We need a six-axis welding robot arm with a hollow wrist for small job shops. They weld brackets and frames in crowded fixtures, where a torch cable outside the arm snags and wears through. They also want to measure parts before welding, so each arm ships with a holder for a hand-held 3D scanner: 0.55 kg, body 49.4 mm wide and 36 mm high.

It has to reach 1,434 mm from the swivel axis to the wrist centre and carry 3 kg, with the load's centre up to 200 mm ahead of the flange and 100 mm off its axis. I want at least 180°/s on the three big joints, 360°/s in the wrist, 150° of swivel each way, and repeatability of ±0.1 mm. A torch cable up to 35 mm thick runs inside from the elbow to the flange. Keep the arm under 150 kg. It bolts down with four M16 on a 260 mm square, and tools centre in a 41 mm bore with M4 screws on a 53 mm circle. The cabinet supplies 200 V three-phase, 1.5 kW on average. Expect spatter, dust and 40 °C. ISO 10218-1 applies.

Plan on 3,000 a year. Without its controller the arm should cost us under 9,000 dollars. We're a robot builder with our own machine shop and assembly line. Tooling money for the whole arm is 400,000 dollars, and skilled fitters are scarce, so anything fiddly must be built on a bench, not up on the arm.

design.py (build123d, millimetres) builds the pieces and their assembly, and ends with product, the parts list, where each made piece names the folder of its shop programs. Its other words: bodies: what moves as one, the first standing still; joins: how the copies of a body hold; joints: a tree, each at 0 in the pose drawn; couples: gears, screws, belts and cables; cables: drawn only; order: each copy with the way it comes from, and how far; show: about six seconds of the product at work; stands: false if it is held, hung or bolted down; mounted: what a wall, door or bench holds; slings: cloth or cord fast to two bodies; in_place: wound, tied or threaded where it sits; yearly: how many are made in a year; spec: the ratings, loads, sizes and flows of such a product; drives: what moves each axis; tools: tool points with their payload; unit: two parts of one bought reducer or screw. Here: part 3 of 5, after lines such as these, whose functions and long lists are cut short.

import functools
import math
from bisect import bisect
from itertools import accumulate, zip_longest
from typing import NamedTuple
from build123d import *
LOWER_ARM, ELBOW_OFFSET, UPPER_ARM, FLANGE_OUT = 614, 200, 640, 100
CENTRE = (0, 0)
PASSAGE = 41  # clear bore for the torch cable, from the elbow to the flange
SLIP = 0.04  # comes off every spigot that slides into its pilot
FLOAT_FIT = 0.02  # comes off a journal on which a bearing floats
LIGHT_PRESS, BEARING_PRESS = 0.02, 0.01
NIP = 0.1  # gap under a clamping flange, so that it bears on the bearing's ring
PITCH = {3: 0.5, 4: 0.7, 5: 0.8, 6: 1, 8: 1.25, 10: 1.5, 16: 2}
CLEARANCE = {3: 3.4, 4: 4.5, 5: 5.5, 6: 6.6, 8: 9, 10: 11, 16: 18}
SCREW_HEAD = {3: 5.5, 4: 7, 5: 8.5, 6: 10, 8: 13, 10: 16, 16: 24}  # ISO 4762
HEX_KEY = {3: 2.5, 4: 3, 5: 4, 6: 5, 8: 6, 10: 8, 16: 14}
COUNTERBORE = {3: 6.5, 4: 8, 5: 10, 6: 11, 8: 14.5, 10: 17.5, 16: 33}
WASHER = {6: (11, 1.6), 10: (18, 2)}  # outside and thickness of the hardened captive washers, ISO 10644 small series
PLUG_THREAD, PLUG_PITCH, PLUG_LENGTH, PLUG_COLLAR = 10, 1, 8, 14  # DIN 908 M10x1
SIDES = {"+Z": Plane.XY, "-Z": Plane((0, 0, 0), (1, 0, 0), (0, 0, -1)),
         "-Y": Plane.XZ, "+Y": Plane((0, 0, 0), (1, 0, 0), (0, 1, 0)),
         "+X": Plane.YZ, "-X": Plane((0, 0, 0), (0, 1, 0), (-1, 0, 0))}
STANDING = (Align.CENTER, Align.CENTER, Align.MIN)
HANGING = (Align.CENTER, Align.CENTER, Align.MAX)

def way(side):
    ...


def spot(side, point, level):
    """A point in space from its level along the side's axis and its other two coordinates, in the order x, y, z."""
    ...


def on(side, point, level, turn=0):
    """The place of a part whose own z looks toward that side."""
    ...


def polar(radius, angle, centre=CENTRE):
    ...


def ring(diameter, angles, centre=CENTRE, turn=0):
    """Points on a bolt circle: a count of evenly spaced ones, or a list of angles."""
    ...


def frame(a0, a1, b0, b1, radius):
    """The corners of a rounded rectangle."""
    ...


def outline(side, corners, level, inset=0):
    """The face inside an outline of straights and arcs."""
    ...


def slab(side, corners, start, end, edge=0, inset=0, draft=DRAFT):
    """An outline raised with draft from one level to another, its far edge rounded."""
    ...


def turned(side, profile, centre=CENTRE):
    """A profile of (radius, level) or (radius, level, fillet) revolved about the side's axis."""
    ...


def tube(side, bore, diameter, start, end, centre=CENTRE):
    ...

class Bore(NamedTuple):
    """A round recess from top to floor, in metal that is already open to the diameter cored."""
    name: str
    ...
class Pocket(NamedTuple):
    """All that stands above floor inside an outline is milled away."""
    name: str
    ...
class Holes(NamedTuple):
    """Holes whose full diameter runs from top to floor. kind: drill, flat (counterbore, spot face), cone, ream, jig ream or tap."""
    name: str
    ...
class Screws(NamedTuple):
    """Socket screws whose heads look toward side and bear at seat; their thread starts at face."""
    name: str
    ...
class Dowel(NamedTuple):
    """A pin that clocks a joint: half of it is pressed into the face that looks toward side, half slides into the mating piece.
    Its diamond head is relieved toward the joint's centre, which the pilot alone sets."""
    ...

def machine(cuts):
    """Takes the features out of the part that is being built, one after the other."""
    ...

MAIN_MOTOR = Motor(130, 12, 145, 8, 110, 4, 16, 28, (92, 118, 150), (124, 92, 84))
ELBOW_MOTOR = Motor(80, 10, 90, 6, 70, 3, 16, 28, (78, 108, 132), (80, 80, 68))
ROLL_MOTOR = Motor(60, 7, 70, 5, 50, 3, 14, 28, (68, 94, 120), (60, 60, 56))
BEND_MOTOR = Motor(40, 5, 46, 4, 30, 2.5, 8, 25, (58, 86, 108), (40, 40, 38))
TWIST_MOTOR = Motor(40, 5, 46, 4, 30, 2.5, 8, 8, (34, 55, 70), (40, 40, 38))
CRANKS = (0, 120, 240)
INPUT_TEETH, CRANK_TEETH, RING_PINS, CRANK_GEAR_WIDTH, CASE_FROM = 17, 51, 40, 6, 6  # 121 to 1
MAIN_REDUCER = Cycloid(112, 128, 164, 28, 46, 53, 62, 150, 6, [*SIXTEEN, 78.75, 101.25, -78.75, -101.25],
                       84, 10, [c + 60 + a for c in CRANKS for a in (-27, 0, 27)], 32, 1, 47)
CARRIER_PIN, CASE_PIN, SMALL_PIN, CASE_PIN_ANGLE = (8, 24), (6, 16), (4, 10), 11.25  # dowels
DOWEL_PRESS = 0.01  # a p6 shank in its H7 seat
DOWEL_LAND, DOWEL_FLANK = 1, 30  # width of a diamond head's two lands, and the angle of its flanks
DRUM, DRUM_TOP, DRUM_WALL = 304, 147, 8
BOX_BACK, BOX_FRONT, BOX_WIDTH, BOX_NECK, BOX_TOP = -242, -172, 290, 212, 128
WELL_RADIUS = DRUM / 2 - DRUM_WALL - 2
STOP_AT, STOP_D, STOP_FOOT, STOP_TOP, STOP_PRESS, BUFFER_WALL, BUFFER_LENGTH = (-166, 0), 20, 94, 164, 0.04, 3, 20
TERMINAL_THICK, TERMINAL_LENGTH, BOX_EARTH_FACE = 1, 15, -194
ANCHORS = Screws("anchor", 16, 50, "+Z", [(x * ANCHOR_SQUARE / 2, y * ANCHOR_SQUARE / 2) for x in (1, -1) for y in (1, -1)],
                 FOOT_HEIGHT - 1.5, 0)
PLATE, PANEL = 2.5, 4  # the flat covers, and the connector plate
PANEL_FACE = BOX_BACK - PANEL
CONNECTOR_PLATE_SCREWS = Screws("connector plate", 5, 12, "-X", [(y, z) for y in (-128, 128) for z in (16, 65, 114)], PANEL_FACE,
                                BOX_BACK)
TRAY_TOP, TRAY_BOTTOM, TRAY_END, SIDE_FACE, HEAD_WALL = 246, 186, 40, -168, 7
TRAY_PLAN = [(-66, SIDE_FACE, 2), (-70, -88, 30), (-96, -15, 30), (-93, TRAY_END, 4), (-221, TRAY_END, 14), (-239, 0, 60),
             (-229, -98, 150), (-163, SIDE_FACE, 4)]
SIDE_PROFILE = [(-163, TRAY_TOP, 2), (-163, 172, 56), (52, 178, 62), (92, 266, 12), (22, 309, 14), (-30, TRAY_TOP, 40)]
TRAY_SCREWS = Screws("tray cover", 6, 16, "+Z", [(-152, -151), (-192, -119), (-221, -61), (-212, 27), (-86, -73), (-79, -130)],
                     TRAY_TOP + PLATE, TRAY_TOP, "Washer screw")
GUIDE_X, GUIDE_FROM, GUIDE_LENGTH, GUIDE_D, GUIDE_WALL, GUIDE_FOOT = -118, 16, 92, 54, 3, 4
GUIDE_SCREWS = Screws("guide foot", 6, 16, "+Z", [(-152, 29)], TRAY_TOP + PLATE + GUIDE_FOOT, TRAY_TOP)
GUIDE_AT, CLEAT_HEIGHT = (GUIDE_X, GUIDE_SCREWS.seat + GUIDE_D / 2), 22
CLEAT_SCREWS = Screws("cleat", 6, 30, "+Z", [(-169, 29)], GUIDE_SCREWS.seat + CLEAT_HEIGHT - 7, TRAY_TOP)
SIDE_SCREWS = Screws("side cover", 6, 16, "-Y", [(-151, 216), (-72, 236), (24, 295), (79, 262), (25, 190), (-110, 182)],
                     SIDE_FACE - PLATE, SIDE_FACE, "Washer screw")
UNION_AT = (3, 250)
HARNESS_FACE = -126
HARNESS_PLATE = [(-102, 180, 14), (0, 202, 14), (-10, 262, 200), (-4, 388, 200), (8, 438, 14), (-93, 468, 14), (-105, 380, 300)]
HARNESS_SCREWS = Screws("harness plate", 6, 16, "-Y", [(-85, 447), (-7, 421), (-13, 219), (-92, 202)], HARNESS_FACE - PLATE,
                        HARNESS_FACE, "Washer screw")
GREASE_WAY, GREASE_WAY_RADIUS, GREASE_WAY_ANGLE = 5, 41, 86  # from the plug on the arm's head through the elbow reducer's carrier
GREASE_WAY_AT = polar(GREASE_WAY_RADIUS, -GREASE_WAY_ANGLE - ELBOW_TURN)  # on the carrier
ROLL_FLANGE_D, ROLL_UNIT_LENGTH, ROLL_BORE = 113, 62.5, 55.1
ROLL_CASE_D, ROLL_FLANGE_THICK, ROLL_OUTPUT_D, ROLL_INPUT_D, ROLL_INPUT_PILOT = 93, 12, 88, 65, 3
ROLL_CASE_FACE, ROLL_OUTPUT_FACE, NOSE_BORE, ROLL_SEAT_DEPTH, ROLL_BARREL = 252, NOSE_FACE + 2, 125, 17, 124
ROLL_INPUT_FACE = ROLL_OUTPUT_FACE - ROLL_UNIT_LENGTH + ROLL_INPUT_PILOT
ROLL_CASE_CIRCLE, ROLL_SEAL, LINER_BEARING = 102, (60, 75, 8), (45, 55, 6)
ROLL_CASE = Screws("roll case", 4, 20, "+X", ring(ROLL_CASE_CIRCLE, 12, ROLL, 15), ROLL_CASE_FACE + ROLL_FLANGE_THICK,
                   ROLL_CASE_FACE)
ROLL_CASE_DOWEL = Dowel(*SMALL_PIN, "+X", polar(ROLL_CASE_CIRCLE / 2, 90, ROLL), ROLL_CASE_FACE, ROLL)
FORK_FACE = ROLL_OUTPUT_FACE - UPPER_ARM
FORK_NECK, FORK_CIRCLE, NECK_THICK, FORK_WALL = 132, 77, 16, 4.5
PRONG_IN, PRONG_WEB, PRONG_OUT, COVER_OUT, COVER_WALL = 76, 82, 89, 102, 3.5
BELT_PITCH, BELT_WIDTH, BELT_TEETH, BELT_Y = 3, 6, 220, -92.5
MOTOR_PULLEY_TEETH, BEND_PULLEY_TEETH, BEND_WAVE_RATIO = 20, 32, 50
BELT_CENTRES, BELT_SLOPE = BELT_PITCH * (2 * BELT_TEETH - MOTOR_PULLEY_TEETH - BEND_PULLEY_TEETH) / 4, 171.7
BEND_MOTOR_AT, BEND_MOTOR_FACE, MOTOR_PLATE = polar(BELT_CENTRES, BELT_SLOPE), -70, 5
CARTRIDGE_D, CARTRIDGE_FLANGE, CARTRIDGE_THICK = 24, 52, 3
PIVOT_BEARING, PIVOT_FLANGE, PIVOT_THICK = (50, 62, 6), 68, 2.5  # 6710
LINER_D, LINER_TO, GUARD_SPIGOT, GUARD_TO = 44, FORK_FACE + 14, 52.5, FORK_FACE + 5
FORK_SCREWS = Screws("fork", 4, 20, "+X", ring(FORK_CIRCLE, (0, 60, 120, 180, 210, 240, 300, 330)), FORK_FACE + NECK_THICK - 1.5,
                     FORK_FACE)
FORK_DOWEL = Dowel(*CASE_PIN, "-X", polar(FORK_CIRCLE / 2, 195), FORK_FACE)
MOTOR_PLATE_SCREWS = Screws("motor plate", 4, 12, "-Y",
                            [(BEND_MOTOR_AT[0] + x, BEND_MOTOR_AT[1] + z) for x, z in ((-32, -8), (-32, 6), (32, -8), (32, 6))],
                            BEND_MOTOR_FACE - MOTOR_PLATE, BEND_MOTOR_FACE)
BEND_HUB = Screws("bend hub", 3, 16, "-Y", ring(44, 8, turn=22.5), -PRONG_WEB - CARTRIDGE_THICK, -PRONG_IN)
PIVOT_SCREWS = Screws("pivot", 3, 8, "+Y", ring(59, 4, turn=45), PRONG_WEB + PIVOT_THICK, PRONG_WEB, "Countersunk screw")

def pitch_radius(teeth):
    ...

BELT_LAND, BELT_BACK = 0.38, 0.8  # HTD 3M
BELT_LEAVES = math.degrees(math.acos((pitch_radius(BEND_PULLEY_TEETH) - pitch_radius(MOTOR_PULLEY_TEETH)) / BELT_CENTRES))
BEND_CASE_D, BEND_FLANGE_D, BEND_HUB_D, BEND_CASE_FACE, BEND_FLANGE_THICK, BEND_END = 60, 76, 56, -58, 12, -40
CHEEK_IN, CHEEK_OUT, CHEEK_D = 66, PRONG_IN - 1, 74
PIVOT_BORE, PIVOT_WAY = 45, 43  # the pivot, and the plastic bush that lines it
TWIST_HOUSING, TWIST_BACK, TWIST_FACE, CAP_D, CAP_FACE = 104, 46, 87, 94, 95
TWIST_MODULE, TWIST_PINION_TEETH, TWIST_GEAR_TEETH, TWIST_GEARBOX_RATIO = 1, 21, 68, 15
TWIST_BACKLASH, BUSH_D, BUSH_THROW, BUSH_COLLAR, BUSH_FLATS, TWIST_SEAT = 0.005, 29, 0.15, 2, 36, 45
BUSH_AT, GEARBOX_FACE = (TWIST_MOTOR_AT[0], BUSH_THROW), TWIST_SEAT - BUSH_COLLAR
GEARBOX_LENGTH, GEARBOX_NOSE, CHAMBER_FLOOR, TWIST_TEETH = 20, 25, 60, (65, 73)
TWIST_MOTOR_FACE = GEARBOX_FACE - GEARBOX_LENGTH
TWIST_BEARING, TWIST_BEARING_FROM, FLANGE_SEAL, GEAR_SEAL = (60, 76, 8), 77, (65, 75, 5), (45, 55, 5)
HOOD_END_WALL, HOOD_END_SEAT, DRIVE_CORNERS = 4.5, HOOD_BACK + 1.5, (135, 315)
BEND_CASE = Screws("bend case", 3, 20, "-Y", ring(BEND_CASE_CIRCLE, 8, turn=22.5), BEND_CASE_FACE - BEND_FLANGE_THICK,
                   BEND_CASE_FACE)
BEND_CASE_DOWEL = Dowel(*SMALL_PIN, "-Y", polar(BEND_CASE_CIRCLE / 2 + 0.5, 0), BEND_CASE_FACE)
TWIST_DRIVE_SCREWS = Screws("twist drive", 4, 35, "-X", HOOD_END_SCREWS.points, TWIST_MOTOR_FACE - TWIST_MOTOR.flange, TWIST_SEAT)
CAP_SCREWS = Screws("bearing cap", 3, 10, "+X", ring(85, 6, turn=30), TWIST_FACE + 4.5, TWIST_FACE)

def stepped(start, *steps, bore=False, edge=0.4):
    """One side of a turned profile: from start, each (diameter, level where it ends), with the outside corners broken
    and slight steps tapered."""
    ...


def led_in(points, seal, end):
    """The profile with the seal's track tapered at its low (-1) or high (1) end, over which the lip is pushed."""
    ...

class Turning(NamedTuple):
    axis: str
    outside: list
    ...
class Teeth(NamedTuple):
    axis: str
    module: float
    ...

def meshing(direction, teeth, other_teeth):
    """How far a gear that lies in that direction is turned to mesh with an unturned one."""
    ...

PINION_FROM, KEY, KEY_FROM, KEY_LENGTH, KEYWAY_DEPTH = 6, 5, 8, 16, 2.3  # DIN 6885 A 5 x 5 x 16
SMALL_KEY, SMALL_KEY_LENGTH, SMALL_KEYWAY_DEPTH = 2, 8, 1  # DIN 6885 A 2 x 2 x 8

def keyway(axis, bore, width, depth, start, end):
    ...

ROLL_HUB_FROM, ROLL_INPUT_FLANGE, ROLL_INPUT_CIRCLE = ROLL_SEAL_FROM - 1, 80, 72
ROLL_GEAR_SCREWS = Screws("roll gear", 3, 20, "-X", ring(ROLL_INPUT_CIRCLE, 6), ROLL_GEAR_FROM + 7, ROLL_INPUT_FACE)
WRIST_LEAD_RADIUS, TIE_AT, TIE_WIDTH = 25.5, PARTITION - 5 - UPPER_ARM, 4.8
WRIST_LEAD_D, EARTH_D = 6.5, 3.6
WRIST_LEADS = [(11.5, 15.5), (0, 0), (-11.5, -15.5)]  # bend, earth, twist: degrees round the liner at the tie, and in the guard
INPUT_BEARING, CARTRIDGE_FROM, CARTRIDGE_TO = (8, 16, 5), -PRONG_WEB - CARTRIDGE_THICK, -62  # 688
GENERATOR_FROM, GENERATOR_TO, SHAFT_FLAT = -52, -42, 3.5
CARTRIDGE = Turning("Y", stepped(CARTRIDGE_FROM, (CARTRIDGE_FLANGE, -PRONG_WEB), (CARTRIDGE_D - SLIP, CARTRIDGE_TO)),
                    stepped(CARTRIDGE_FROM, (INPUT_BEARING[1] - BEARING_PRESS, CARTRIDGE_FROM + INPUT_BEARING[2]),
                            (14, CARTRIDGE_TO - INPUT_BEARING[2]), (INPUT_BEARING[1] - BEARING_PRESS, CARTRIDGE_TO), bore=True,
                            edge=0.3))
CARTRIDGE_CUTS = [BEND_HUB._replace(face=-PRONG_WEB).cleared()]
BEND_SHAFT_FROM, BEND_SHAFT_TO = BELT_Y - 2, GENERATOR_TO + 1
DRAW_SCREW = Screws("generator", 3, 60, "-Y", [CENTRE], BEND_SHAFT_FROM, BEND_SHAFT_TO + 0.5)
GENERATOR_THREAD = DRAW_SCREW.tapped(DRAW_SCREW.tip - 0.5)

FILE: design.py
BEND_SHAFT = Turning("Y", stepped(BEND_SHAFT_FROM, (INPUT_BEARING[0] - LIGHT_PRESS, CARTRIDGE_FROM),
                                  (INPUT_BEARING[0] + BEARING_PRESS, CARTRIDGE_TO), (10.5, GENERATOR_FROM),
                                  (INPUT_BEARING[0] - LIGHT_PRESS, BEND_SHAFT_TO), edge=0.3),
                     stepped(BEND_SHAFT_FROM, (CLEARANCE[DRAW_SCREW.size], BEND_SHAFT_TO), bore=True))
BEND_SHAFT_CUTS = [Pocket("flat for the set screw", "+X", frame(BEND_SHAFT_FROM - 6, BELT_Y + 3, -9, 9, 3.5), 5, SHAFT_FLAT),
                   Pocket("keyseat", "+X", frame(GENERATOR_FROM + 1.4, GENERATOR_FROM + 1.6 + SMALL_KEY_LENGTH, -1, 1, 0.9), 5,
                          2.8)]
BEND_KEY_AT = GENERATOR_FROM + 5.5

# The reducer's bearing alone places the wrist along the bend axis: the pivot has no shoulder, and its bearing floats on it.
PIVOT_FROM, COUNTERSUNK_HEAD = CHEEK_OUT - PIVOT_BEARING[2], 6.72  # ISO 10642 M3
PIVOT = Turning("Y", stepped(PIVOT_FROM, (PIVOT_BEARING[0] - FLOAT_FIT, PRONG_WEB), (PIVOT_FLANGE, PIVOT_SCREWS.seat)),
                stepped(PIVOT_FROM, (PIVOT_BORE, PIVOT_SCREWS.seat), bore=True))
PIVOT_CUTS = [PIVOT_SCREWS.cleared(), Holes("countersinks", "+Y", PIVOT_SCREWS.points, COUNTERSUNK_HEAD, PIVOT_SCREWS.seat,
                                            PIVOT_SCREWS.seat - COUNTERSUNK_HEAD / 2, "cone")]
MESH_BUSH = Turning("X", stepped(GEARBOX_FACE, (TWIST_MOTOR.square, TWIST_SEAT), (BUSH_D - FLOAT_FIT, CHAMBER_FLOOR), edge=0.3),
                    stepped(GEARBOX_FACE, (GEARBOX_NOSE - 2, CHAMBER_FLOOR), bore=True, edge=0.3))
MESH_BUSH_CUTS = [Bore("eccentric bore", "-X", (0, -BUSH_THROW), GEARBOX_NOSE, GEARBOX_FACE, CHAMBER_FLOOR + 0.5, GEARBOX_NOSE - 3,
                       fit=True),
                  *(Pocket("spanner flat", "-X", frame(y, y + 18, -20, 20, 4.5), GEARBOX_FACE, TWIST_SEAT + 0.5)
                    for y in (BUSH_FLATS / 2, -BUSH_FLATS / 2 - 18))]


def make_bearing_cartridge():
    with BuildPart() as cartridge:
        add(CARTRIDGE.solid())
        machine(CARTRIDGE_CUTS)
    return cartridge.part


def make_bend_input_shaft():
    with BuildPart() as shaft:
        add(BEND_SHAFT.solid())
        machine(BEND_SHAFT_CUTS)
    return shaft.part


def make_hollow_pivot():
    with BuildPart() as pivot:
        add(PIVOT.solid())
        machine(PIVOT_CUTS)
    return pivot.part


def make_mesh_bush():
    with BuildPart() as bush:
        add(MESH_BUSH.solid())
        machine(MESH_BUSH_CUTS)
    return bush.part


TWIST_PINION_CUT = Teeth("X", TWIST_MODULE, TWIST_PINION_TEETH, TWIST_TEETH[0] - 1, TWIST_TEETH[1] + 0.5, TWIST_BACKLASH)
TWIST_PINION = Turning("X", stepped(TWIST_PINION_CUT.start, (TWIST_PINION_CUT.tip, TWIST_PINION_CUT.end)),
                       stepped(TWIST_PINION_CUT.start, (TWIST_MOTOR.shaft - LIGHT_PRESS, TWIST_PINION_CUT.end), bore=True,
                               edge=0.3))
TWIST_GEAR_CUT = Teeth("X", TWIST_MODULE, TWIST_GEAR_TEETH, *TWIST_TEETH, TWIST_BACKLASH)
TWIST_BEARING_TO, FLANGE_BACK = TWIST_BEARING_FROM + TWIST_BEARING[2], TWIST_BEARING_FROM + 2
TWIST_GEAR_SCREWS = Screws("twist gear", 3, 20, "-X", ring(52, 6, turn=15), TWIST_TEETH[0], FLANGE_BACK)
TWIST_GEAR = Turning("X", led_in(stepped(TWIST_BACK + 4, (GEAR_SEAL[0], TWIST_TEETH[0]), (TWIST_GEAR_CUT.tip, TWIST_TEETH[1]),
                                         (FLANGE_SEAL[0], TWIST_BEARING_FROM), (TWIST_BEARING[0], FLANGE_BACK - NIP)),
                                 GEAR_SEAL, -1),
                     stepped(TWIST_BACK + 4, (PASSAGE, FLANGE_BACK - NIP), bore=True))
BRACKET_FRONT, TOOL_CIRCLE = 128, 53
TOOL_SCREWS = Screws("tool", 4, 30, "+X", ring(TOOL_CIRCLE, (30, 150, 210, 330)), FLANGE_OUT + 23, FLANGE_OUT)
TOOL_DOWEL = Dowel(*SMALL_PIN, "+X", polar(TOOL_CIRCLE / 2, 0), FLANGE_OUT)
# Tool face: the 41 mm bore is the pilot; six M4 threads and one 4 H7 dowel hole lie on a 53 mm circle.
TOOL_FLANGE = Turning("X", led_in(stepped(FLANGE_BACK, (TWIST_BEARING[0] + BEARING_PRESS, TWIST_BEARING_TO),
                                          (FLANGE_SEAL[0], FLANGE_OUT)), FLANGE_SEAL, 1),
                      stepped(FLANGE_BACK, (PASSAGE, FLANGE_OUT), bore=True))
TOOL_FLANGE_CUTS = [TOOL_SCREWS._replace(points=ring(TOOL_CIRCLE, 6, turn=30)).tapped(), TOOL_DOWEL.seat(),
                    TWIST_GEAR_SCREWS.tapped()]
BEARING_CAP = Turning("X", stepped(TWIST_BEARING_TO, (TWIST_BEARING[1] - SLIP, TWIST_FACE + NIP), (CAP_D, CAP_FACE)),
                      stepped(TWIST_BEARING_TO, (71, CAP_FACE - FLANGE_SEAL[2] - 0.5), (FLANGE_SEAL[1], CAP_FACE), bore=True))
CAP_CUTS = [CAP_SCREWS.sunk(CAP_FACE), CAP_SCREWS.cleared()]


def make_twist_pinion():
    with BuildPart() as gear:
        add(TWIST_PINION.solid())
        add(keyway("X", TWIST_MOTOR.shaft, SMALL_KEY, SMALL_KEYWAY_DEPTH, TWIST_PINION_CUT.start, TWIST_PINION_CUT.end),
            mode=Mode.SUBTRACT)
        machine([TWIST_PINION_CUT])
    return gear.part


def make_twist_gear():
    with BuildPart() as gear:
        add(TWIST_GEAR.solid())
        machine([TWIST_GEAR_SCREWS.cleared(), TWIST_GEAR_CUT])
    return gear.part


def make_tool_flange():
    with BuildPart() as flange:
        add(TOOL_FLANGE.solid())
        machine(TOOL_FLANGE_CUTS)
    return flange.part


def make_bearing_cap():
    with BuildPart() as cap:
        add(BEARING_CAP.solid())
        machine(CAP_CUTS)
    return cap.part


# ---------------------------------------------------------------- flat pieces

class Sheet(NamedTuple):
    """A flat piece that lies on level and is thickness high toward side."""
    side: str
    corners: list
    level: float
    thickness: float
    holes: list = []  # (point, diameter)
    windows: list = []
    drilled: list = []


def holes_for(*groups):
    return [(p, CLEARANCE[group.size]) for group in groups for p in group.points]


def flat_piece(sheet):
    up = spot(sheet.side, CENTRE, way(sheet.side))
    with BuildPart() as piece:
        extrude(outline(sheet.side, sheet.corners, sheet.level), amount=sheet.thickness, dir=up)
        for window in sheet.windows:
            extrude(outline(sheet.side, window, sheet.level), amount=sheet.thickness, dir=up, mode=Mode.SUBTRACT)
        for point, diameter in sheet.holes:
            with Locations(on(sheet.side, point, sheet.level)):
                Cylinder(diameter / 2, sheet.thickness, align=STANDING, mode=Mode.SUBTRACT)
        machine(sheet.drilled)
    return piece.part


SOCKETS_AT, SOCKET_FLANGE = [(86, 65), (28, 65)], 4  # size 10B bulkhead housings: cut-out 35 x 65, four M4 on 32 x 83
SOCKET_SCREWS = Screws("socket", 4, 8, "-X", [(y + a, z + b) for y, z in SOCKETS_AT for a in (-16, 16) for b in (-41.5, 41.5)],
                       PANEL_FACE - SOCKET_FLANGE, PANEL_FACE)
SOCKET_BACK = PANEL_FACE + 14
BOARD_AT, BOARD_SIZE, BOARD_THICK = (-62, 82), (64, 40), 1.6
BOARD_HOLES, STANDOFF = [(a, b) for a in (-27, 27) for b in (-15, 15)], (4.2, 8)
BOARD_LEVEL, BOARD_PLUGS = PANEL_FACE + STANDOFF[1], (-24, 24)
OUTLET_PITCH = 2.5  # JST XH with three poles, of which the outer two are used; the packs have JST PH with two
BOARD_SCREWS = Screws("board", 3, 6, "+X", [(BOARD_AT[0] + a, BOARD_AT[1] + b) for a, b in BOARD_HOLES], BOARD_LEVEL + BOARD_THICK,
                      BOARD_LEVEL)
BATTERY_AT, BATTERY_SIZE, BATTERY_EARS = (-62, 42), (56, 32, 17), 74
BATTERY_SCREWS = Screws("battery", 3, 6, "+X", ring(BATTERY_EARS, 2, BATTERY_AT), BOX_BACK + 2.5, BOX_BACK)
UNION_D, UNION_LENGTH, AIR_INLET_AT = 14, 14, (-11, 65)
CONNECTOR_PLATE = Sheet("-X", frame(-137, 137, 7, 123, 8), BOX_BACK, PANEL,
                        [*holes_for(CONNECTOR_PLATE_SCREWS), (AIR_INLET_AT, UNION_D + 0.5)],
                        [frame(y - 17.5, y + 17.5, z - 32.5, z + 32.5, 3) for y, z in SOCKETS_AT],
                        [SOCKET_SCREWS.tapped(BOX_BACK + 2),
                         Holes("battery threads", "-X", BATTERY_SCREWS.points, 3, PANEL_FACE, BOX_BACK + 2, "tap"),
                         Holes("standoff holes", "-X", BOARD_SCREWS.points, STANDOFF[0], PANEL_FACE, BOX_BACK + 1)])
TRAY_COVER = Sheet("+Z", TRAY_PLAN, TRAY_TOP, PLATE, holes_for(TRAY_SCREWS, GUIDE_SCREWS, CLEAT_SCREWS))
SIDE_LOBE = [(-51, 175.1, 8), (-37, 168, 12), (-23, 175.9, 8)]
SIDE_COVER = Sheet("-Y", [*SIDE_PROFILE[:2], *SIDE_LOBE, *SIDE_PROFILE[2:]], SIDE_FACE, PLATE,
                   [*holes_for(SIDE_SCREWS), (UNION_AT, UNION_D + 0.5)])
ARM_PLATE = Sheet("-Y", HARNESS_PLATE, HARNESS_FACE, PLATE, holes_for(HARNESS_SCREWS))
GUIDE_PLATE = Sheet("+Z", frame(-180, -92, GUIDE_FROM + 1, GUIDE_FROM + 44, 4), TRAY_TOP + PLATE, GUIDE_FOOT,
                    holes_for(GUIDE_SCREWS, CLEAT_SCREWS))
BEND_MOTOR_SCREWS = Screws("bend motor", 4, 10, "+Y", ring(BEND_MOTOR.circle, (45, 225), BEND_MOTOR_AT),
                           BEND_MOTOR_FACE + BEND_MOTOR.flange, BEND_MOTOR_FACE)
BEND_MOTOR_PLATE = Sheet("-Y", [(BEND_MOTOR_AT[0] + x, BEND_MOTOR_AT[1] + z, 3) for x, z in
                                ((-40, -14), (-22, -20), (22, -20), (40, -14), (40, 12), (22, 20), (-22, 20), (-26, 12), (-40, 12))],
                         BEND_MOTOR_FACE, MOTOR_PLATE, [(BEND_MOTOR_AT, BEND_MOTOR.spigot + 0.4)],
                         [frame(x - 4.25, x + 4.25, z - 2.25, z + 2.25, 2) for x, z in MOTOR_PLATE_SCREWS.points],  # slots for tensioning the belt
                         [BEND_MOTOR_SCREWS.tapped(BEND_MOTOR_FACE - MOTOR_PLATE - 2)])


def make_connector_plate():
    return flat_piece(CONNECTOR_PLATE)


def make_tray_cover():
    return flat_piece(TRAY_COVER)


def make_side_cover():
    return flat_piece(SIDE_COVER)


def make_harness_plate():
    return flat_piece(ARM_PLATE)


def make_guide_foot():
    return flat_piece(GUIDE_PLATE)


def make_motor_plate():
    return flat_piece(BEND_MOTOR_PLATE)


def make_guide_tube():
    with BuildPart() as guide:
        with BuildSketch():
            Circle(GUIDE_D / 2)
            Circle(GUIDE_D / 2 - GUIDE_WALL, mode=Mode.SUBTRACT)
        extrude(amount=GUIDE_LENGTH)
    return guide.part


CLEAT_SIZE = (20, 24)
CLEAT_CUTS = [Holes("counterbore", "+Z", [CENTRE], COUNTERBORE[6], CLEAT_HEIGHT, CLEAT_HEIGHT - 7, "flat"),
              Holes("screw hole", "+Z", [CENTRE], CLEARANCE[6], CLEAT_HEIGHT - 7, -0.5)]


def make_cleat():
    with BuildPart() as cleat:
        Box(*CLEAT_SIZE, CLEAT_HEIGHT, align=STANDING)
        machine(CLEAT_CUTS)
    return cleat.part


def make_battery_board():
    with BuildPart() as board:
        with BuildSketch():
            Rectangle(*BOARD_SIZE)
            with Locations(*BOARD_HOLES):
                Circle(1.6, mode=Mode.SUBTRACT)
        extrude(amount=BOARD_THICK)
    return board.part


# ---------------------------------------------------------------- tool clamp

CLAMP_HALF, CLAMP_THICK, PAD_THICK, PAD_SQUEEZE, ROOF_UNDER, ROOF_TIP = 30, 5, 6, 0.7, 19, 172
BRACKET_SPIGOT = 4  # length of the spigot that centres the bracket in the flange's bore
TIE_SCREWS = Screws("tie", 4, 80, "+Y", [(139, 24.5), (148, 24.5), (215, -21.5), (258, 21.5)], CLAMP_HALF + CLAMP_THICK,
                    -CLAMP_HALF - CLAMP_THICK)
CLAMP_PLATE = Sheet("+Y", frame(119, 266, -28, 30, 5), 0, CLAMP_THICK, holes_for(TIE_SCREWS))
CLAMP_PAD = Sheet("+Y", frame(152, 232, -12, 12, 4), 0, PAD_THICK)
BRACKET_CUTS = [Pocket("room for the scanner", "-Z", frame(BRACKET_FRONT, ROOF_TIP + 14, -44, 44, 11), -CLAMP_HALF, ROOF_UNDER),
                Pocket("slant of the roof", "+Z", [(BRACKET_FRONT - 11, -45, 9), (ROOF_TIP + 22, -45, 9), (ROOF_TIP + 22, 60, 9)],
                       CLAMP_HALF, ROOF_UNDER - 1),
                Holes("tie screw holes", "+Y", TIE_SCREWS.points[:2], CLEARANCE[4], CLAMP_HALF, -19),
                TOOL_SCREWS.sunk(BRACKET_FRONT), Bore("cable passage", "-X", CENTRE, 34, FLANGE_OUT - BRACKET_SPIGOT, BRACKET_FRONT + 1),
                Holes("screw holes", "-X", TOOL_SCREWS.points, CLEARANCE[4], FLANGE_OUT, TOOL_SCREWS.seat + 0.5),
                Holes("dowel hole", "-X", [TOOL_DOWEL.at], TOOL_DOWEL.d + 0.1, FLANGE_OUT, FLANGE_OUT + 6)]


def make_tool_bracket():
    with BuildPart() as bracket:
        with Locations((FLANGE_OUT, 0, 0)):
            Box(ROOF_TIP - FLANGE_OUT, 2 * CLAMP_HALF, 2 * CLAMP_HALF, align=(Align.MIN, Align.CENTER, Align.CENTER))
        add(tube("X", 0, PASSAGE - SLIP, FLANGE_OUT - BRACKET_SPIGOT, FLANGE_OUT + 1))
        machine(BRACKET_CUTS)
    return bracket.part


def make_clamp_plate():
    return flat_piece(CLAMP_PLATE)


def make_clamp_pad():
    return flat_piece(CLAMP_PAD)


SCANNER_FROM, SCANNER_NECK, SCANNER_END, SCANNER_HEIGHT, HANDLE_D = 131, 256, 340, 36, 31


def make_scanner():
    half = CLAMP_HALF - PAD_THICK + PAD_SQUEEZE
    with BuildPart() as scanner:
        with BuildSketch(Plane.YZ.offset(SCANNER_FROM)):
            RectangleRounded(2 * half, SCANNER_HEIGHT, 11)
        extrude(amount=SCANNER_NECK - 22 - SCANNER_FROM)
        for back, width, height in ((22, 2 * half, SCANNER_HEIGHT), (9, 43, 34), (0, 29, 29)):
            with BuildSketch(Plane.YZ.offset(SCANNER_NECK - back)):
                RectangleRounded(width, height, 11 if back else 14)
        loft()
        add(turned("X", [(0, SCANNER_NECK - 20), (HANDLE_D / 2, SCANNER_NECK - 20), (HANDLE_D / 2, SCANNER_END, 4),
                         (12, SCANNER_END), (10, SCANNER_END + 26), (0, SCANNER_END + 26)]))
        add([slab("Z", frame(SCANNER_NECK + 4, SCANNER_NECK + 48, y - 2, y + 2, 1.8), 20, 11, draft=0) for y in (-7, 7)],
            mode=Mode.SUBTRACT)  # vents
        add(tube("Z", 0, 6, 15, 20, (188, -10)), mode=Mode.SUBTRACT)
        add(tube("X", HANDLE_D - 1.2, HANDLE_D + 2, SCANNER_END - 14, SCANNER_END - 13), mode=Mode.SUBTRACT)  # seam of the end cap
        add([tube("X", 18, HANDLE_D, x, x + 2) for x in range(SCANNER_END + 3, SCANNER_END + 24, 5)],
            mode=Mode.SUBTRACT)  # ribs of the strain relief
    return scanner.part


# ---------------------------------------------------------------- bought: motors

def thread(size, side, point, start, end, male=False, pitch=0):
    return {"male": male, "d": size, "pitch": pitch or PITCH[size], "from": list(spot(side, point, start)),
            "to": list(spot(side, point, end))}


def threads(*features):
    """The entries for the tapped holes of a piece."""
    return [thread(f.d, f.side, p, f.top, f.floor, pitch=f.pitch) for f in features if getattr(f, "kind", "") == "tap"
            for p in f.points]


def motor_block(width, start, end, motor):
    """A length of a motor's case, round or square with its corners cleared for the flange screws."""
    with BuildPart() as block:
        with BuildSketch(Plane.XY.offset(-start)):
            if motor is MAIN_MOTOR:
                Circle(width / 2)
            else:
                Rectangle(width, width)
                Rectangle(*[motor.circle - SCREW_HEAD[motor.screw] - 1.5] * 2, rotation=45, mode=Mode.INTERSECT)
        extrude(amount=start - end)
    return block.part


CORNER_LEAD = 22  # from the twist motor's axis to its lead, which lies along one corner


def corner_lug(start, end, bore):
    with BuildPart() as lug:
        with BuildSketch(Plane.XY.offset(start)):
            SlotCenterPoint(polar(CORNER_LEAD - 1, 45), polar(CORNER_LEAD, 45), 9)
        extrude(amount=end - start)
        if bore:
            add(tube("Z", 0, bore, start, end, polar(CORNER_LEAD + 0.1, 45)), mode=Mode.SUBTRACT)
    return lug.part


def motor_stator(motor):
    end, core = motor.ends[0], motor.bodies[0] / 4
    with BuildPart() as stator:
        with BuildSketch():
            Rectangle(motor.square, motor.square)
            Circle(motor.circle / 2 + 1.1 * motor.screw, mode=Mode.INTERSECT)
            with Locations(*ring(motor.circle, 4, turn=45)):
                Circle(CLEARANCE[motor.screw] / 2, mode=Mode.SUBTRACT)
        extrude(amount=-motor.flange)
        Cylinder((motor.spigot - SLIP) / 2, motor.spigot_length, align=STANDING)
        add(motor_block(motor.bodies[0], motor.flange, end, motor))
        if motor is MAIN_MOTOR:
            with BuildSketch(Plane.XY.offset(-end)):  # cooling ribs
                with PolarLocations(motor.bodies[0] / 2, 36):
                    Rectangle(9, 5.5)
            extrude(amount=34, mode=Mode.SUBTRACT)
            add([on("-Z", p, -end) * cap_screw(5, 10) for p in ring(104, 4, turn=45)])  # heads of the tie screws
        journal = motor.shaft / 2 + 0.03
        add(turned("Z", [(0, 10), (journal, 10), (journal, -motor.flange), (core + 0.5, -motor.flange), (core + 0.5, 6 - end),
                         (journal, 6 - end), (journal, -end), (0, -end)]), mode=Mode.SUBTRACT)
    return stator.part


def motor_brake(motor):
    start, end, _ = motor.ends
    with BuildPart() as brake:
        add(motor_block(motor.bodies[1], start, end, motor))
        add(tube("Z", 0, motor.shaft + 1, -start, -end), mode=Mode.SUBTRACT)
        add(tube("Z", 0, 0.7 * motor.bodies[1] + 1, -start, -start - 5), mode=Mode.SUBTRACT)
        if motor is TWIST_MOTOR:  # clamp for the lead
            add(corner_lug(-start - 14, -start - 6, WRIST_LEAD_D))
    return brake.part


def motor_encoder(motor):
    _, start, end = motor.ends
    half = motor.bodies[2] / 2
    with BuildPart() as encoder:
        add(motor_block(motor.bodies[2], start, end, motor))
        chamfer(encoder.faces().sort_by(Axis.Z)[0].edges(), 2)
        add(tube("Z", 0, half + 2, -start, -start - 10), mode=Mode.SUBTRACT)
        if motor is MAIN_MOTOR:  # socket
            add(slab("Y", frame(-24, 24, -end + 1, -start, 3), 8 - half, -half - 8, draft=0))
            add(tube("Z", 2 * half - 4, motor.bodies[1] + 2, -start - 4, -start - 1))  # rim of the cap
        if motor is TWIST_MOTOR:  # socket
            add(corner_lug(2 - end, -start, 0))
        if motor is ELBOW_MOTOR:  # socket
            add(slab("X", frame(-9, 9, 2 - end, -start - 2, 3), half - 4, half + 8, draft=0))
        if motor is BEND_MOTOR:  # socket
            add(slab("Z", frame(-8, 8, -5, 5, 2), -end, -end - 6, draft=0))
        if motor is ROLL_MOTOR:  # terminal box
            lid = [(-15, -end, 2), (28, -end, 2), (24, 42 - end, 3), (-20, 42 - end, 3), (-28, 20 - end, 3)]
            add(slab("X", frame(-17, 17, 2 - end, -start - 2, 3), 6 - half, -half - 3, draft=0))
            add(slab("X", lid, -half - 2.2, -half - 6, 1, draft=0))
            add([tube("X", 0, 4, -half - 5, -half - 7, p) for p in ((18, 8 - end), (-14, 35 - end))], mode=Mode.SUBTRACT)
    return encoder.part


def motor_rotor(motor):
    """The shaft with its magnets, brake disc and code disc."""
    stator, brake, _ = motor.ends
    with BuildPart() as rotor:
        add(tube("Z", 0, motor.shaft, -brake - 6, motor.shaft_length))
        add(tube("Z", 0, motor.bodies[0] / 2, 6.05 - stator, -motor.flange - 0.05))
        add(tube("Z", 0, 0.7 * motor.bodies[1], -stator - 4.7, -stator - 0.3))
        add(tube("Z", 0, motor.bodies[2] / 2, -brake - 6, -brake - 4))
        if motor.shaft > 8:
            add(key_place(motor.shaft, KEY, KEY_FROM + KEY_LENGTH / 2) * make_key(), mode=Mode.SUBTRACT)
            machine([shaft_thread(motor)])
        else:
            with Locations((SHAFT_FLAT, 0, 4)):
                Box(2, motor.shaft, motor.shaft_length, align=(Align.MIN, Align.CENTER, Align.MIN), mode=Mode.SUBTRACT)
    return rotor.part


def shaft_thread(motor):
    return Holes("centre thread", "+Z", [CENTRE], 5, motor.shaft_length, motor.shaft_length - 13, "tap")


def key_place(shaft, width, level):
    """A key lies six tenths of its height deep in the +x side of a shaft along z."""
    return Pos(shaft / 2 - 0.6 * width, 0, level) * Rot(0, 90, 0)


def parallel_key(width, length):
    with BuildPart() as key:
        with BuildSketch():
            SlotOverall(length, width)
        extrude(amount=width)
    return key.part


def make_key():
    return parallel_key(KEY, KEY_LENGTH)


def make_small_key():
    return parallel_key(SMALL_KEY, SMALL_KEY_LENGTH)


# ---------------------------------------------------------------- bought: reducers, whose inner teeth aren't drawn

RUN = 0.04  # gap at the bearings inside bought units
# O-rings, bore x cord; each lies between the grease and the screw holes of its face, squeezed by a fifth.
MAIN_CASE_RING, MAIN_CARRIER_RING, ELBOW_CASE_RING, ELBOW_CARRIER_RING = (132, 2), (45, 2), (108, 1.5), (30, 2)
GREASE_WAY_RING, ROLL_CASE_RING, BEND_CASE_RING = (6, 1.5), (94, 1), (61, 1)


def race(radius, level, size, gap=0):
    """A row of rollers, drawn as a ridge on a turned profile that rises through level."""
    return [(radius + gap, level - size - gap / 2), (radius + size + 1.5 * gap, level), (radius + gap, level + size + gap / 2)]


def ring_groove(size, face, into):
    bore, cord = size
    return tube("Z", bore - 0.35 * cord, bore + 2.35 * cord, face, face + into * 0.8 * cord)


def ring_place(size, face, into):
    return Pos(0, 0, face + into * 0.4 * size[1])


def o_ring(size):
    with BuildPart() as seal:
        Torus((size[0] + size[1]) / 2, size[1] / 2)
    return seal.part


def case_holes(unit):
    points = ring(unit.case_circle, unit.case_angles)
    if unit is MAIN_REDUCER:
        return Holes("case threads", "+Z", points, unit.case_screw, unit.flange_to, unit.flange_from, "tap")
    return Holes("case holes", "+Z", points, CLEARANCE[unit.case_screw], unit.flange_to, unit.flange_from, "flat")


def carrier_holes(unit):
    return Holes("carrier threads", "-Z", ring(unit.carrier_circle, unit.carrier_angles), unit.carrier_screw, 0, 18, "tap")


def crank_circle(unit):
    return unit.module * (INPUT_TEETH + CRANK_TEETH)


def cycloid_case(unit):
    r, case, flange = unit.carrier / 2, (unit.case - SLIP) / 2, unit.flange / 2
    with BuildPart() as part:
        add(turned("Z", [(r + RUN, CASE_FROM), *race(r, 16, 3, RUN), *race(r, unit.case_to - 9, 3, RUN), (r + RUN, unit.case_to),
                         (case, unit.case_to, 0.8), (case, unit.flange_to), (flange, unit.flange_to, 0.8),
                         (flange, unit.flange_from, 0.8), (case, unit.flange_from), (case, CASE_FROM, 0.8)]))
        add(ring_groove(MAIN_CASE_RING if unit is MAIN_REDUCER else ELBOW_CASE_RING, unit.flange_to, -1), mode=Mode.SUBTRACT)
        machine([case_holes(unit), Dowel(*CASE_PIN, "-Z", polar(unit.case_circle / 2, CASE_PIN_ANGLE), unit.flange_to).socket()])
    return part.part


def crank_profile(unit, gap):
    """A crank: two journals, and between them the two throws on their needle rollers."""
    journal, throw = 5 * unit.module + gap, 9 * unit.module + gap
    return [(0, 8 - gap), (journal, 8 - gap), (journal, 22 - gap), (throw, 22 - gap), (throw, 38 + gap), (journal, 38 + gap),
            (journal, unit.length), (0, unit.length)]


def cycloid_carrier(unit):
    r = unit.carrier / 2
    with BuildPart() as part:
        add(turned("Z", [(unit.bore / 2, 0), (r - SLIP / 2, 0, 0.6), (r - SLIP / 2, 5), (r, 5), *race(r, 16, 3),
                         *race(r, unit.case_to - 9, 3), (r, unit.case_to + 1), (unit.bore / 2, unit.case_to + 1)]))
        add([turned("Z", crank_profile(unit, RUN), p) for p in ring(crank_circle(unit), CRANKS)], mode=Mode.SUBTRACT)
        if unit is MAIN_REDUCER:
            add(ring_groove(MAIN_CARRIER_RING, 0, 1), mode=Mode.SUBTRACT)
        else:
            add([ring_groove(ELBOW_CARRIER_RING, 0, 1), Pos(*GREASE_WAY_AT) * ring_groove(GREASE_WAY_RING, 0, 1)],
                mode=Mode.SUBTRACT)
            add(tube("Z", 0, GREASE_WAY, 0, unit.length, GREASE_WAY_AT), mode=Mode.SUBTRACT)
        machine([carrier_holes(unit), Dowel(*CARRIER_PIN, "+Z", polar(unit.dowel_radius, 0), 0).socket()])
    return part.part


def cycloid_crank(unit):
    with BuildPart() as part:
        add(turned("Z", crank_profile(unit, 0)))
        teeth = Teeth("Z", unit.module, CRANK_TEETH, unit.length - 1.5 - CRANK_GEAR_WIDTH, unit.length - 1.5)
        add(tube("Z", 0, teeth.tip, teeth.start, teeth.end))
        machine([teeth])
    return part.part


def crank_places(unit):
    return [Pos(*p) * Rot(0, 0, meshing(angle, CRANK_TEETH, INPUT_TEETH))
            for angle, p in zip(CRANKS, ring(crank_circle(unit), CRANKS))]


# Size 32: the hollow shaft's cam carries a flexible ball bearing, inside a spline of 3.2 inches pitch diameter.
WAVE_BEARING, WAVE_PITCH_CIRCLE, WAVE_FROM, CUP_FLOOR = (60, 80, 12), 81.3, ROLL_INPUT_FACE + 13.5, ROLL_CASE_FACE + 2


def make_roll_reducer_case():
    r, back, front = ROLL_OUTPUT_D / 2, ROLL_INPUT_FACE + 6, ROLL_CASE.seat
    case, sleeve, spline = (ROLL_CASE_D - SLIP) / 2, ROLL_INPUT_D / 2 + RUN, WAVE_PITCH_CIRCLE / 2 + 0.2
    with BuildPart() as part:
        add(turned("X", [(sleeve, back), (sleeve, WAVE_FROM - RUN), (spline, WAVE_FROM - RUN), (spline, CUP_FLOOR - 1),
                         (r + RUN, CUP_FLOOR - 1), *race(r, front - 6, 3, RUN), (r + RUN, front),
                         (ROLL_FLANGE_D / 2, front, 0.6), (ROLL_FLANGE_D / 2, ROLL_CASE_FACE), (case, ROLL_CASE_FACE),
                         (case, ROLL_CASE_FACE - 10), (case - 1, ROLL_CASE_FACE - 11), (case - 1, back)]))
        add(on("+X", CENTRE, ROLL_CASE_FACE) * ring_groove(ROLL_CASE_RING, 0, 1), mode=Mode.SUBTRACT)
        machine([ROLL_CASE._replace(points=ring(ROLL_CASE_CIRCLE, 12, turn=15)).cleared(),
                 ROLL_CASE_DOWEL._replace(at=polar(ROLL_CASE_CIRCLE / 2, 90)).socket()])
    return part.part


ROLL_OUTPUT_THREADS = FORK_SCREWS._replace(points=ring(FORK_CIRCLE, 12)).tapped()
ROLL_INPUT_THREADS = ROLL_GEAR_SCREWS.tapped(ROLL_INPUT_FACE + 5)


def make_roll_reducer_output():
    """The output ring with the flexible spline, in the fork's frame."""
    r, spline = (ROLL_OUTPUT_D - SLIP) / 2, WAVE_PITCH_CIRCLE / 2
    shaft, cup = (d / 2 + RUN for d in WAVE_BEARING[:2])
    mouth, floor, rollers = (x - UPPER_ARM for x in (WAVE_FROM + 1, CUP_FLOOR, ROLL_CASE.seat - 6))
    with BuildPart() as part:
        add(turned("X", [(cup, mouth), (spline, mouth), (spline, floor), (r, floor), *race(r, rollers, 3),
                         (r, FORK_FACE, 0.5), (shaft, FORK_FACE), (shaft, floor), (cup, floor)]))
        machine([ROLL_OUTPUT_THREADS, FORK_DOWEL.socket()])
    return part.part

def make_roll_wave_generator():
    with BuildPart() as part:
        add(tube("X", ROLL_BORE, ROLL_INPUT_D - SLIP, ROLL_INPUT_FACE - ROLL_INPUT_PILOT, WAVE_FROM))
        add(tube("X", ROLL_BORE, ROLL_INPUT_FLANGE, ROLL_INPUT_FACE, ROLL_INPUT_THREADS.floor))
        add(tube("X", ROLL_BORE, WAVE_BEARING[0], WAVE_FROM, ROLL_OUTPUT_FACE - 2))
        add(tube("X", *WAVE_BEARING[:2], WAVE_FROM, WAVE_FROM + WAVE_BEARING[2]))  # the oval is drawn round
        machine([ROLL_INPUT_THREADS])
    return part.part


def make_bend_reducer_case():
    r, front = BEND_HUB_D / 2, BEND_CASE.seat
    with BuildPart() as part:
        add(turned("Y", [(r + RUN, front), *race(r, front + 5, 2.5, RUN), (r + RUN, BEND_CASE_FACE - 1), (22, BEND_CASE_FACE - 1),
                         (22, GENERATOR_TO + 1), (15, GENERATOR_TO + 1), (15, BEND_END),
                         ((BEND_CASE_D - SLIP) / 2, BEND_END, 0.6), ((BEND_CASE_D - SLIP) / 2, BEND_CASE_FACE),
                         (BEND_FLANGE_D / 2, BEND_CASE_FACE), (BEND_FLANGE_D / 2, front, 0.5)]))
        add(on("-Y", CENTRE, BEND_CASE_FACE) * ring_groove(BEND_CASE_RING, 0, 1), mode=Mode.SUBTRACT)
        machine([BEND_CASE.cleared(), BEND_CASE_DOWEL.socket()])
    return part.part


def make_bend_reducer_hub():
    """The inner ring of the crossed roller bearing, with the flexible spline."""
    r, back = BEND_HUB_D / 2, BEND_CASE_FACE - 2
    with BuildPart() as part:
        add(turned("Y", [(CARTRIDGE_D / 2, -PRONG_IN), (r, -PRONG_IN, 0.5), *race(r, BEND_CASE.seat + 5, 2.5), (r, back),
                         (21.8, back), (21.8, GENERATOR_TO - 0.5), (20.9, GENERATOR_TO - 0.5), (20.9, back),
                         (CARTRIDGE_D / 2, back)]))
        machine([BEND_HUB.tapped()])
    return part.part


def make_bend_wave_generator():
    with BuildPart() as part:
        add(tube("Y", 0, 41.7, GENERATOR_FROM, GENERATOR_TO))
        add(tube("Y", 0, 14, GENERATOR_TO, GENERATOR_THREAD.floor))
        add(tube("Y", 0, INPUT_BEARING[0], GENERATOR_FROM, DRAW_SCREW.face), mode=Mode.SUBTRACT)
        add(keyway("Y", INPUT_BEARING[0], SMALL_KEY, SMALL_KEYWAY_DEPTH, GENERATOR_FROM, GENERATOR_TO), mode=Mode.SUBTRACT)
        machine([GENERATOR_THREAD])
    return part.part


GEARBOX_HOLES = TWIST_DRIVE_SCREWS._replace(points=ring(TWIST_MOTOR.circle, DRIVE_CORNERS)).cleared()
BEND_KEY = SIDES["+Y"].location * key_place(INPUT_BEARING[0], SMALL_KEY, BEND_KEY_AT)
TWIST_KEY = SIDES["+X"].location * key_place(TWIST_MOTOR.shaft, SMALL_KEY, TWIST_TEETH[0] + 3.5)
# The sun's hub slides onto the motor shaft, 8 H7 on h6. The flat drives it, and a set screw on the flat keeps it in place.
SUN_HUB, SUN_HUB_FROM, SUN_HUB_TO = 16, 3, 9
SUN_SCREW_AT = (0, (SUN_HUB_FROM + SUN_HUB_TO) / 2)
SUN_THREAD = Holes("set screw thread", "+X", [SUN_SCREW_AT], 3, SUN_HUB / 2, SHAFT_FLAT, "tap")
# A key reaches that screw through a plugged hole in the gearbox's side.
SUN_PORT, SUN_PLUG_LENGTH, SUN_PORT_AT = 4, 5, (TWIST_MOTOR_FACE + SUN_SCREW_AT[1], 0)


def make_twist_gearbox_case():
    back, half = TWIST_MOTOR_FACE, TWIST_MOTOR.square / 2
    with BuildPart() as part:
        add(slab("X", frame(-half, half, -half, half, 2), back, GEARBOX_FACE, draft=0))
        add(tube("X", 0, GEARBOX_NOSE - SLIP, GEARBOX_FACE, CHAMBER_FLOOR))
        add(turned("X", [(0, back), (15, back), (15, back + 3), (14, back + 3), (14, back + 18.05), (4 + RUN, back + 18.05),
                         (4 + RUN, CHAMBER_FLOOR), (0, CHAMBER_FLOOR)]), mode=Mode.SUBTRACT)
        add(tube("Y", 0, SUN_PORT, 0, half, SUN_PORT_AT), mode=Mode.SUBTRACT)
        machine([GEARBOX_HOLES])
    return part.part


def make_twist_gearbox_carrier():
    # Suns of 7 and 14 mm in one 28 mm ring give 5 x 3. Both stages' planets and carriers are drawn as one piece
    with BuildPart() as part:
        add(tube("X", 7.2, 27.9, TWIST_MOTOR_FACE + 9.2, TWIST_MOTOR_FACE + 13))
        add(tube("X", 0, 27.9, TWIST_MOTOR_FACE + 13, TWIST_MOTOR_FACE + 18))
        add(tube("X", 0, TWIST_MOTOR.shaft, TWIST_MOTOR_FACE + 18, TWIST_PINION_CUT.end))
        add(TWIST_KEY * make_small_key(), mode=Mode.SUBTRACT)
    return part.part


def make_twist_gearbox_sun():
    with BuildPart() as part:
        add([tube("Z", 0, SUN_HUB, SUN_HUB_FROM, SUN_HUB_TO), tube("Z", 0, 7, SUN_HUB_TO, 12.8)])
        machine([Bore("shaft seat", "-Z", CENTRE, TWIST_MOTOR.shaft, SUN_HUB_FROM, TWIST_MOTOR.shaft_length, fit=True)])
        with BuildSketch(Plane.XY.offset(4)):
            with Locations((SHAFT_FLAT + 0.5, 0)):
                Rectangle(1, 5)
        extrude(amount=TWIST_MOTOR.shaft_length - 4)
        add(tube("X", 0, SUN_THREAD.d, 0, SUN_THREAD.top + 1, SUN_SCREW_AT), mode=Mode.SUBTRACT)
    return part.part


# ---------------------------------------------------------------- bought: bearings, seals, belt drive

def bearing_ring(size, outer):
    """One ring of a rolling bearing that stands on z = 0; the balls or rollers are a ridge on the inner ring."""
    bore, outside, width = size
    split, ball = (bore + 0.35 * (outside - bore)) / 2, (outside - bore) / 7
    with BuildPart() as part:
        if outer:
            add(turned("Z", [(split + ball, 0), (split + ball, 0.4), (split + RUN, 0.4), *race(split, width / 2, ball, RUN),
                             (split + RUN, width - 0.4), (split + ball, width - 0.4), (split + ball, width),
                             (outside / 2, width, 0.3), (outside / 2, 0, 0.3)]))
        else:
            add(turned("Z", [(bore / 2, 0), (split, 0), *race(split, width / 2, ball), (split, width), (bore / 2, width)]))
    return part.part


def lip_seal(size):
    """DIN 3760 A: the air side lies on z = 0."""
    bore, outside, width = size
    shape = [(0.93, 0), (1, 0.1), (1, 0.9), (0.93, 1), (0.74, 1), (0.74, 0.28), (0.38, 0.28), (0.42, 0.9), (0.26, 0.95), (0, 0.72),
             (0.22, 0.28), (0.24, 0)]
    with BuildPart() as seal:
        add(turned("Z", [(bore / 2 + a * (outside - bore) / 2, b * width) for a, b in shape]))
    return seal.part


SET_SCREW = (3, 4)


def pulley_thread(teeth):
    return thread(SET_SCREW[0], "X", CENTRE, pitch_radius(teeth) - BELT_LAND, SHAFT_FLAT)


def pulley(teeth):
    """The belt's middle lies on z = 0 and the nose points to -z; a groove and the set screw lie along x."""
    r, half = pitch_radius(teeth) - BELT_LAND, BELT_WIDTH / 2 + 0.5
    with BuildPart() as part:
        with BuildSketch(Plane.XY.offset(-half)):
            Circle(r)
            with PolarLocations(r, teeth):
                SlotOverall(2.6, 2, mode=Mode.SUBTRACT)
        extrude(amount=2 * half)
        add([tube("Z", 0, 2 * r + 3.5, z, z + 1) for z in (-half - 1, half)])
        add(tube("Z", 0, 10.5, BELT_Y - CARTRIDGE_FROM, -half - 1))
        Cylinder(BEND_MOTOR.shaft / 2, 30, mode=Mode.SUBTRACT)
        add(tube("X", 0, SET_SCREW[0], 0, r + 1), mode=Mode.SUBTRACT)
    return part.part


def make_belt():
    """Round the large pulley at the origin and the small one on the x axis."""
    large, small = pitch_radius(BEND_PULLEY_TEETH), pitch_radius(MOTOR_PULLEY_TEETH)

    def loop(out):
        a, b = ([polar(r + out, hand * BELT_LEAVES, (x, 0)) for hand in (1, -1)] for r, x in ((large, 0), (small, BELT_CENTRES)))
        back = (-large - out, 0)
        return Wire([Edge.make_three_point_arc(back, polar(large + out, 135), a[0]), Edge.make_line(a[0], b[0]),
                     Edge.make_three_point_arc(b[0], (BELT_CENTRES + small + out, 0), b[1]), Edge.make_line(b[1], a[1]),
                     Edge.make_three_point_arc(a[1], polar(large + out, 225), back)])

    with BuildPart() as belt:
        with BuildSketch(Plane.XY.offset(-BELT_WIDTH / 2)):
            add(Face(loop(BELT_BACK), [loop(-BELT_LAND)]))  # the teeth are left off
        extrude(amount=BELT_WIDTH, dir=(0, 0, 1))
    return belt.part


# ---------------------------------------------------------------- bought: fasteners, fittings, electrics, sleeves

def hexagon(flats, start, end):
    with BuildPart() as part:
        with BuildSketch(Plane.XY.offset(start)):
            RegularPolygon(flats / 2, 6, major_radius=False)
        extrude(amount=end - start)
    return part.part


@functools.cache
def cap_screw(size, length):
    r, head, tip = size / 2, SCREW_HEAD[size] / 2, min(0.12 * size, 0.6)
    with BuildPart() as screw:
        add(turned("Z", [(0, -length), (r - tip, -length), (r, tip - length), (r, 0), (head, 0), (head, 0.9 * size),
                         (0.9 * head, size), (0, size)]))
        add(hexagon(HEX_KEY[size], 0.45 * size, size), mode=Mode.SUBTRACT)
    return screw.part


def washer_screw(size, length):
    outside, thick = WASHER[size]
    with BuildPart() as screw:
        add(Pos(0, 0, thick) * cap_screw(size, length))
        Cylinder(outside / 2, thick, align=STANDING)
    return screw.part


def countersunk_screw(size, length):
    r, head = size / 2, COUNTERSUNK_HEAD / 2
    with BuildPart() as screw:
        add(turned("Z", [(0, -length), (r - 0.3, -length), (r, 0.3 - length), (r, r - head), (head, 0), (0, 0)]))
        add(hexagon(2, -1.3, 0), mode=Mode.SUBTRACT)
    return screw.part


def make_anchor_screw():
    with BuildPart() as screw:
        add(cap_screw(ANCHORS.size, ANCHORS.length))
        split(bisect_by=Plane.XY.offset(-ANCHORS.seat))  # drawn down to the floor
    return screw.part


def set_screw(size, length):
    with BuildPart() as screw:
        Cylinder(size / 2, length, align=HANGING)
        add(hexagon(size / 2, -length / 2, 0), mode=Mode.SUBTRACT)
    return screw.part


def nut(size, flats, height):
    with BuildPart() as part:
        add(hexagon(flats, 0, height))
        Cylinder(size / 2, height, align=STANDING, mode=Mode.SUBTRACT)
    return part.part


def make_lock_nut():
    with BuildPart() as part:
        add(nut(4, 7, 3.2))
        add(turned("Z", [(2, 3.2), (3.3, 3.2), (2.8, 5), (2, 5)]))
    return part.part


def dowel_pin(d, length):
    """A round shank under a diamond head, whose lands lie along y."""
    slope = math.tan(math.radians(DOWEL_FLANK))
    waist = (d * slope + DOWEL_LAND) / 2
    with BuildPart() as dowel:
        Cylinder((d + DOWEL_PRESS) / 2, length / 2, align=STANDING)
        Cylinder((d - SLIP) / 2, length, align=STANDING)
        rims = dowel.edges().filter_by(GeomType.CIRCLE).sort_by(Axis.Z)
        chamfer([rims[0], rims[-1]], d / 10)
        with BuildSketch(Plane.XY.offset(length / 2)):
            Circle(d)
            Polygon((waist, 0), (0, waist / slope), (-waist, 0), (0, -waist / slope), mode=Mode.SUBTRACT)
        extrude(amount=length / 2, mode=Mode.SUBTRACT)
    return dowel.part


def make_grease_plug():
    with BuildPart() as plug:
        Cylinder(PLUG_THREAD / 2, PLUG_LENGTH, align=HANGING)
        Cylinder(PLUG_COLLAR / 2, 3, align=STANDING)
        add(hexagon(5, -2, 3), mode=Mode.SUBTRACT)
    return plug.part


FITTING_HEIGHT, ELBOW_FITTING_HEIGHT, HOSE_IN = 24, 16, 10


def make_fitting():
    with BuildPart() as fitting:
        Cylinder(PLUG_THREAD / 2, PLUG_LENGTH, align=HANGING)
        add(hexagon(14, 0, 6))
        Cylinder(5.5, FITTING_HEIGHT, align=STANDING)
        add(hexagon(14, 15, FITTING_HEIGHT))
        Cylinder(3, 3 * FITTING_HEIGHT, mode=Mode.SUBTRACT)
    return fitting.part


def make_elbow_fitting():
    """The hose's nut points along +x."""
    outlet = (0, ELBOW_FITTING_HEIGHT)
    with BuildPart() as fitting:
        Cylinder(PLUG_THREAD / 2, PLUG_LENGTH, align=HANGING)
        add(hexagon(14, 0, 6))
        Box(12, 12, ELBOW_FITTING_HEIGHT + 6, align=STANDING)
        add(tube("X", 0, 11, 0, FITTING_HEIGHT, outlet))
        add(on("+X", outlet, 0) * hexagon(14, 15, FITTING_HEIGHT))
        add([tube("Z", 0, 5, -PLUG_LENGTH, ELBOW_FITTING_HEIGHT), tube("X", 0, 6, -3, FITTING_HEIGHT, outlet)], mode=Mode.SUBTRACT)
    return fitting.part


def make_breather():
    with BuildPart() as breather:
        add(make_fitting())
        add(tube("Z", 0, 8, FITTING_HEIGHT - 3, FITTING_HEIGHT - 1))  # sintered filter
    return breather.part


def make_union():
    with BuildPart() as union:
        Cylinder(UNION_D / 2, UNION_LENGTH, align=HANGING)
        add(hexagon(22, 0, 6))
        Cylinder(7, 10, align=STANDING)
        add(hexagon(6, 5, 10), mode=Mode.SUBTRACT)
        Cylinder(3, UNION_LENGTH, align=HANGING, mode=Mode.SUBTRACT)
    return union.part


def make_post():
    with BuildPart() as post:
        Cylinder(2.5, 7, align=HANGING)
        add(hexagon(11, 0, 9))
        add(tube("Z", 0, 5, 2, 9), mode=Mode.SUBTRACT)
    return post.part


def make_buffer():
    with BuildPart() as buffer:
        add(tube("Z", STOP_D - 0.5, STOP_D + 2 * BUFFER_WALL, STOP_TOP - BUFFER_LENGTH, STOP_TOP))
    return buffer.part


def make_glide_strip():
    """Lines the wall of the base's well where the harness loop rolls along it."""
    with BuildPart() as strip:
        with BuildSketch(Plane.XZ.rotated((0, 0, -135))):
            with Locations((WELL_RADIUS, DRUM_TOP - 1)):
                Rectangle(1, 115, align=Align.MAX)
        revolve(revolution_arc=270)
    return strip.part


def make_pivot_bush():
    with BuildPart() as bush:
        add(tube("Y", PIVOT_WAY, PIVOT_BORE + 2 * LIGHT_PRESS, PIVOT_FROM, PIVOT_SCREWS.seat))
    return bush.part


def make_lead_tie():
    """Round the liner and the three wrist leads, which lie on its -Y side."""
    with BuildPart() as tie:
        with BuildSketch(Plane.YZ.offset(TIE_AT)):
            for band, mode in ((1.2, Mode.ADD), (0, Mode.SUBTRACT)):
                liner, lead, spread = (LINER_D - SLIP) / 2 + band, WRIST_LEAD_D / 2 + band, WRIST_LEADS[0][0]
                leaves = spread + math.degrees(math.acos((liner - lead) / WRIST_LEAD_RADIUS))
                with BuildLine():
                    CenterArc(CENTRE, liner, leaves - 180, 360 - 2 * leaves)
                    CenterArc(CENTRE, WRIST_LEAD_RADIUS + lead, 180 - spread, 2 * spread)
                    for hand in (1, -1):
                        corner = [polar(lead, 180 + hand * a, polar(WRIST_LEAD_RADIUS, 180 + hand * spread))
                                  for a in (spread, (spread + leaves) / 2, leaves)]
                        ThreePointArc(*corner)
                        Line(corner[2], polar(liner, 180 + hand * leaves))
                make_face(mode=mode)
        extrude(amount=TIE_WIDTH / 2, both=True)  # its flat lock is left off
    return tie.part


def make_ring_terminal():
    """The barrel points along +x."""
    with BuildPart() as terminal:
        with BuildSketch():
            Circle(5.5)
            Rectangle(TERMINAL_LENGTH, 4, align=(Align.MIN, Align.CENTER))
            Circle(3.25, mode=Mode.SUBTRACT)
        extrude(amount=TERMINAL_THICK)
        add(tube("X", 2.3, 4.5, TERMINAL_LENGTH - 6, TERMINAL_LENGTH, (0, 2.5)))
    return terminal.part


def make_guide_grommet():
    r = GUIDE_D / 2 - GUIDE_WALL
    with BuildPart() as part:
        add(turned("Z", [(7, 0), (r - 4, 0), (r - 4, -10), (r + 0.1, -10, 1), (r + 0.1, 0), (r + 1, 0), (r + 1, 4, 2), (14, 4, 1),
                         (13, 2), (7, 2)]))
    return part.part


def grommet(hole, wall=2.3, length=7):
    """A flanged cable bush that is pushed into a hole; its flange lies on z = 0."""
    r = hole / 2
    with BuildPart() as part:
        add(turned("Z", [(r - wall, -length), (r + 0.1, -length, 0.5), (r + 0.1, 0), (r + 2, 0), (r + 2, 2.5, 1.5),
                         (r - wall, 2.5, 1.5)]))
    return part.part
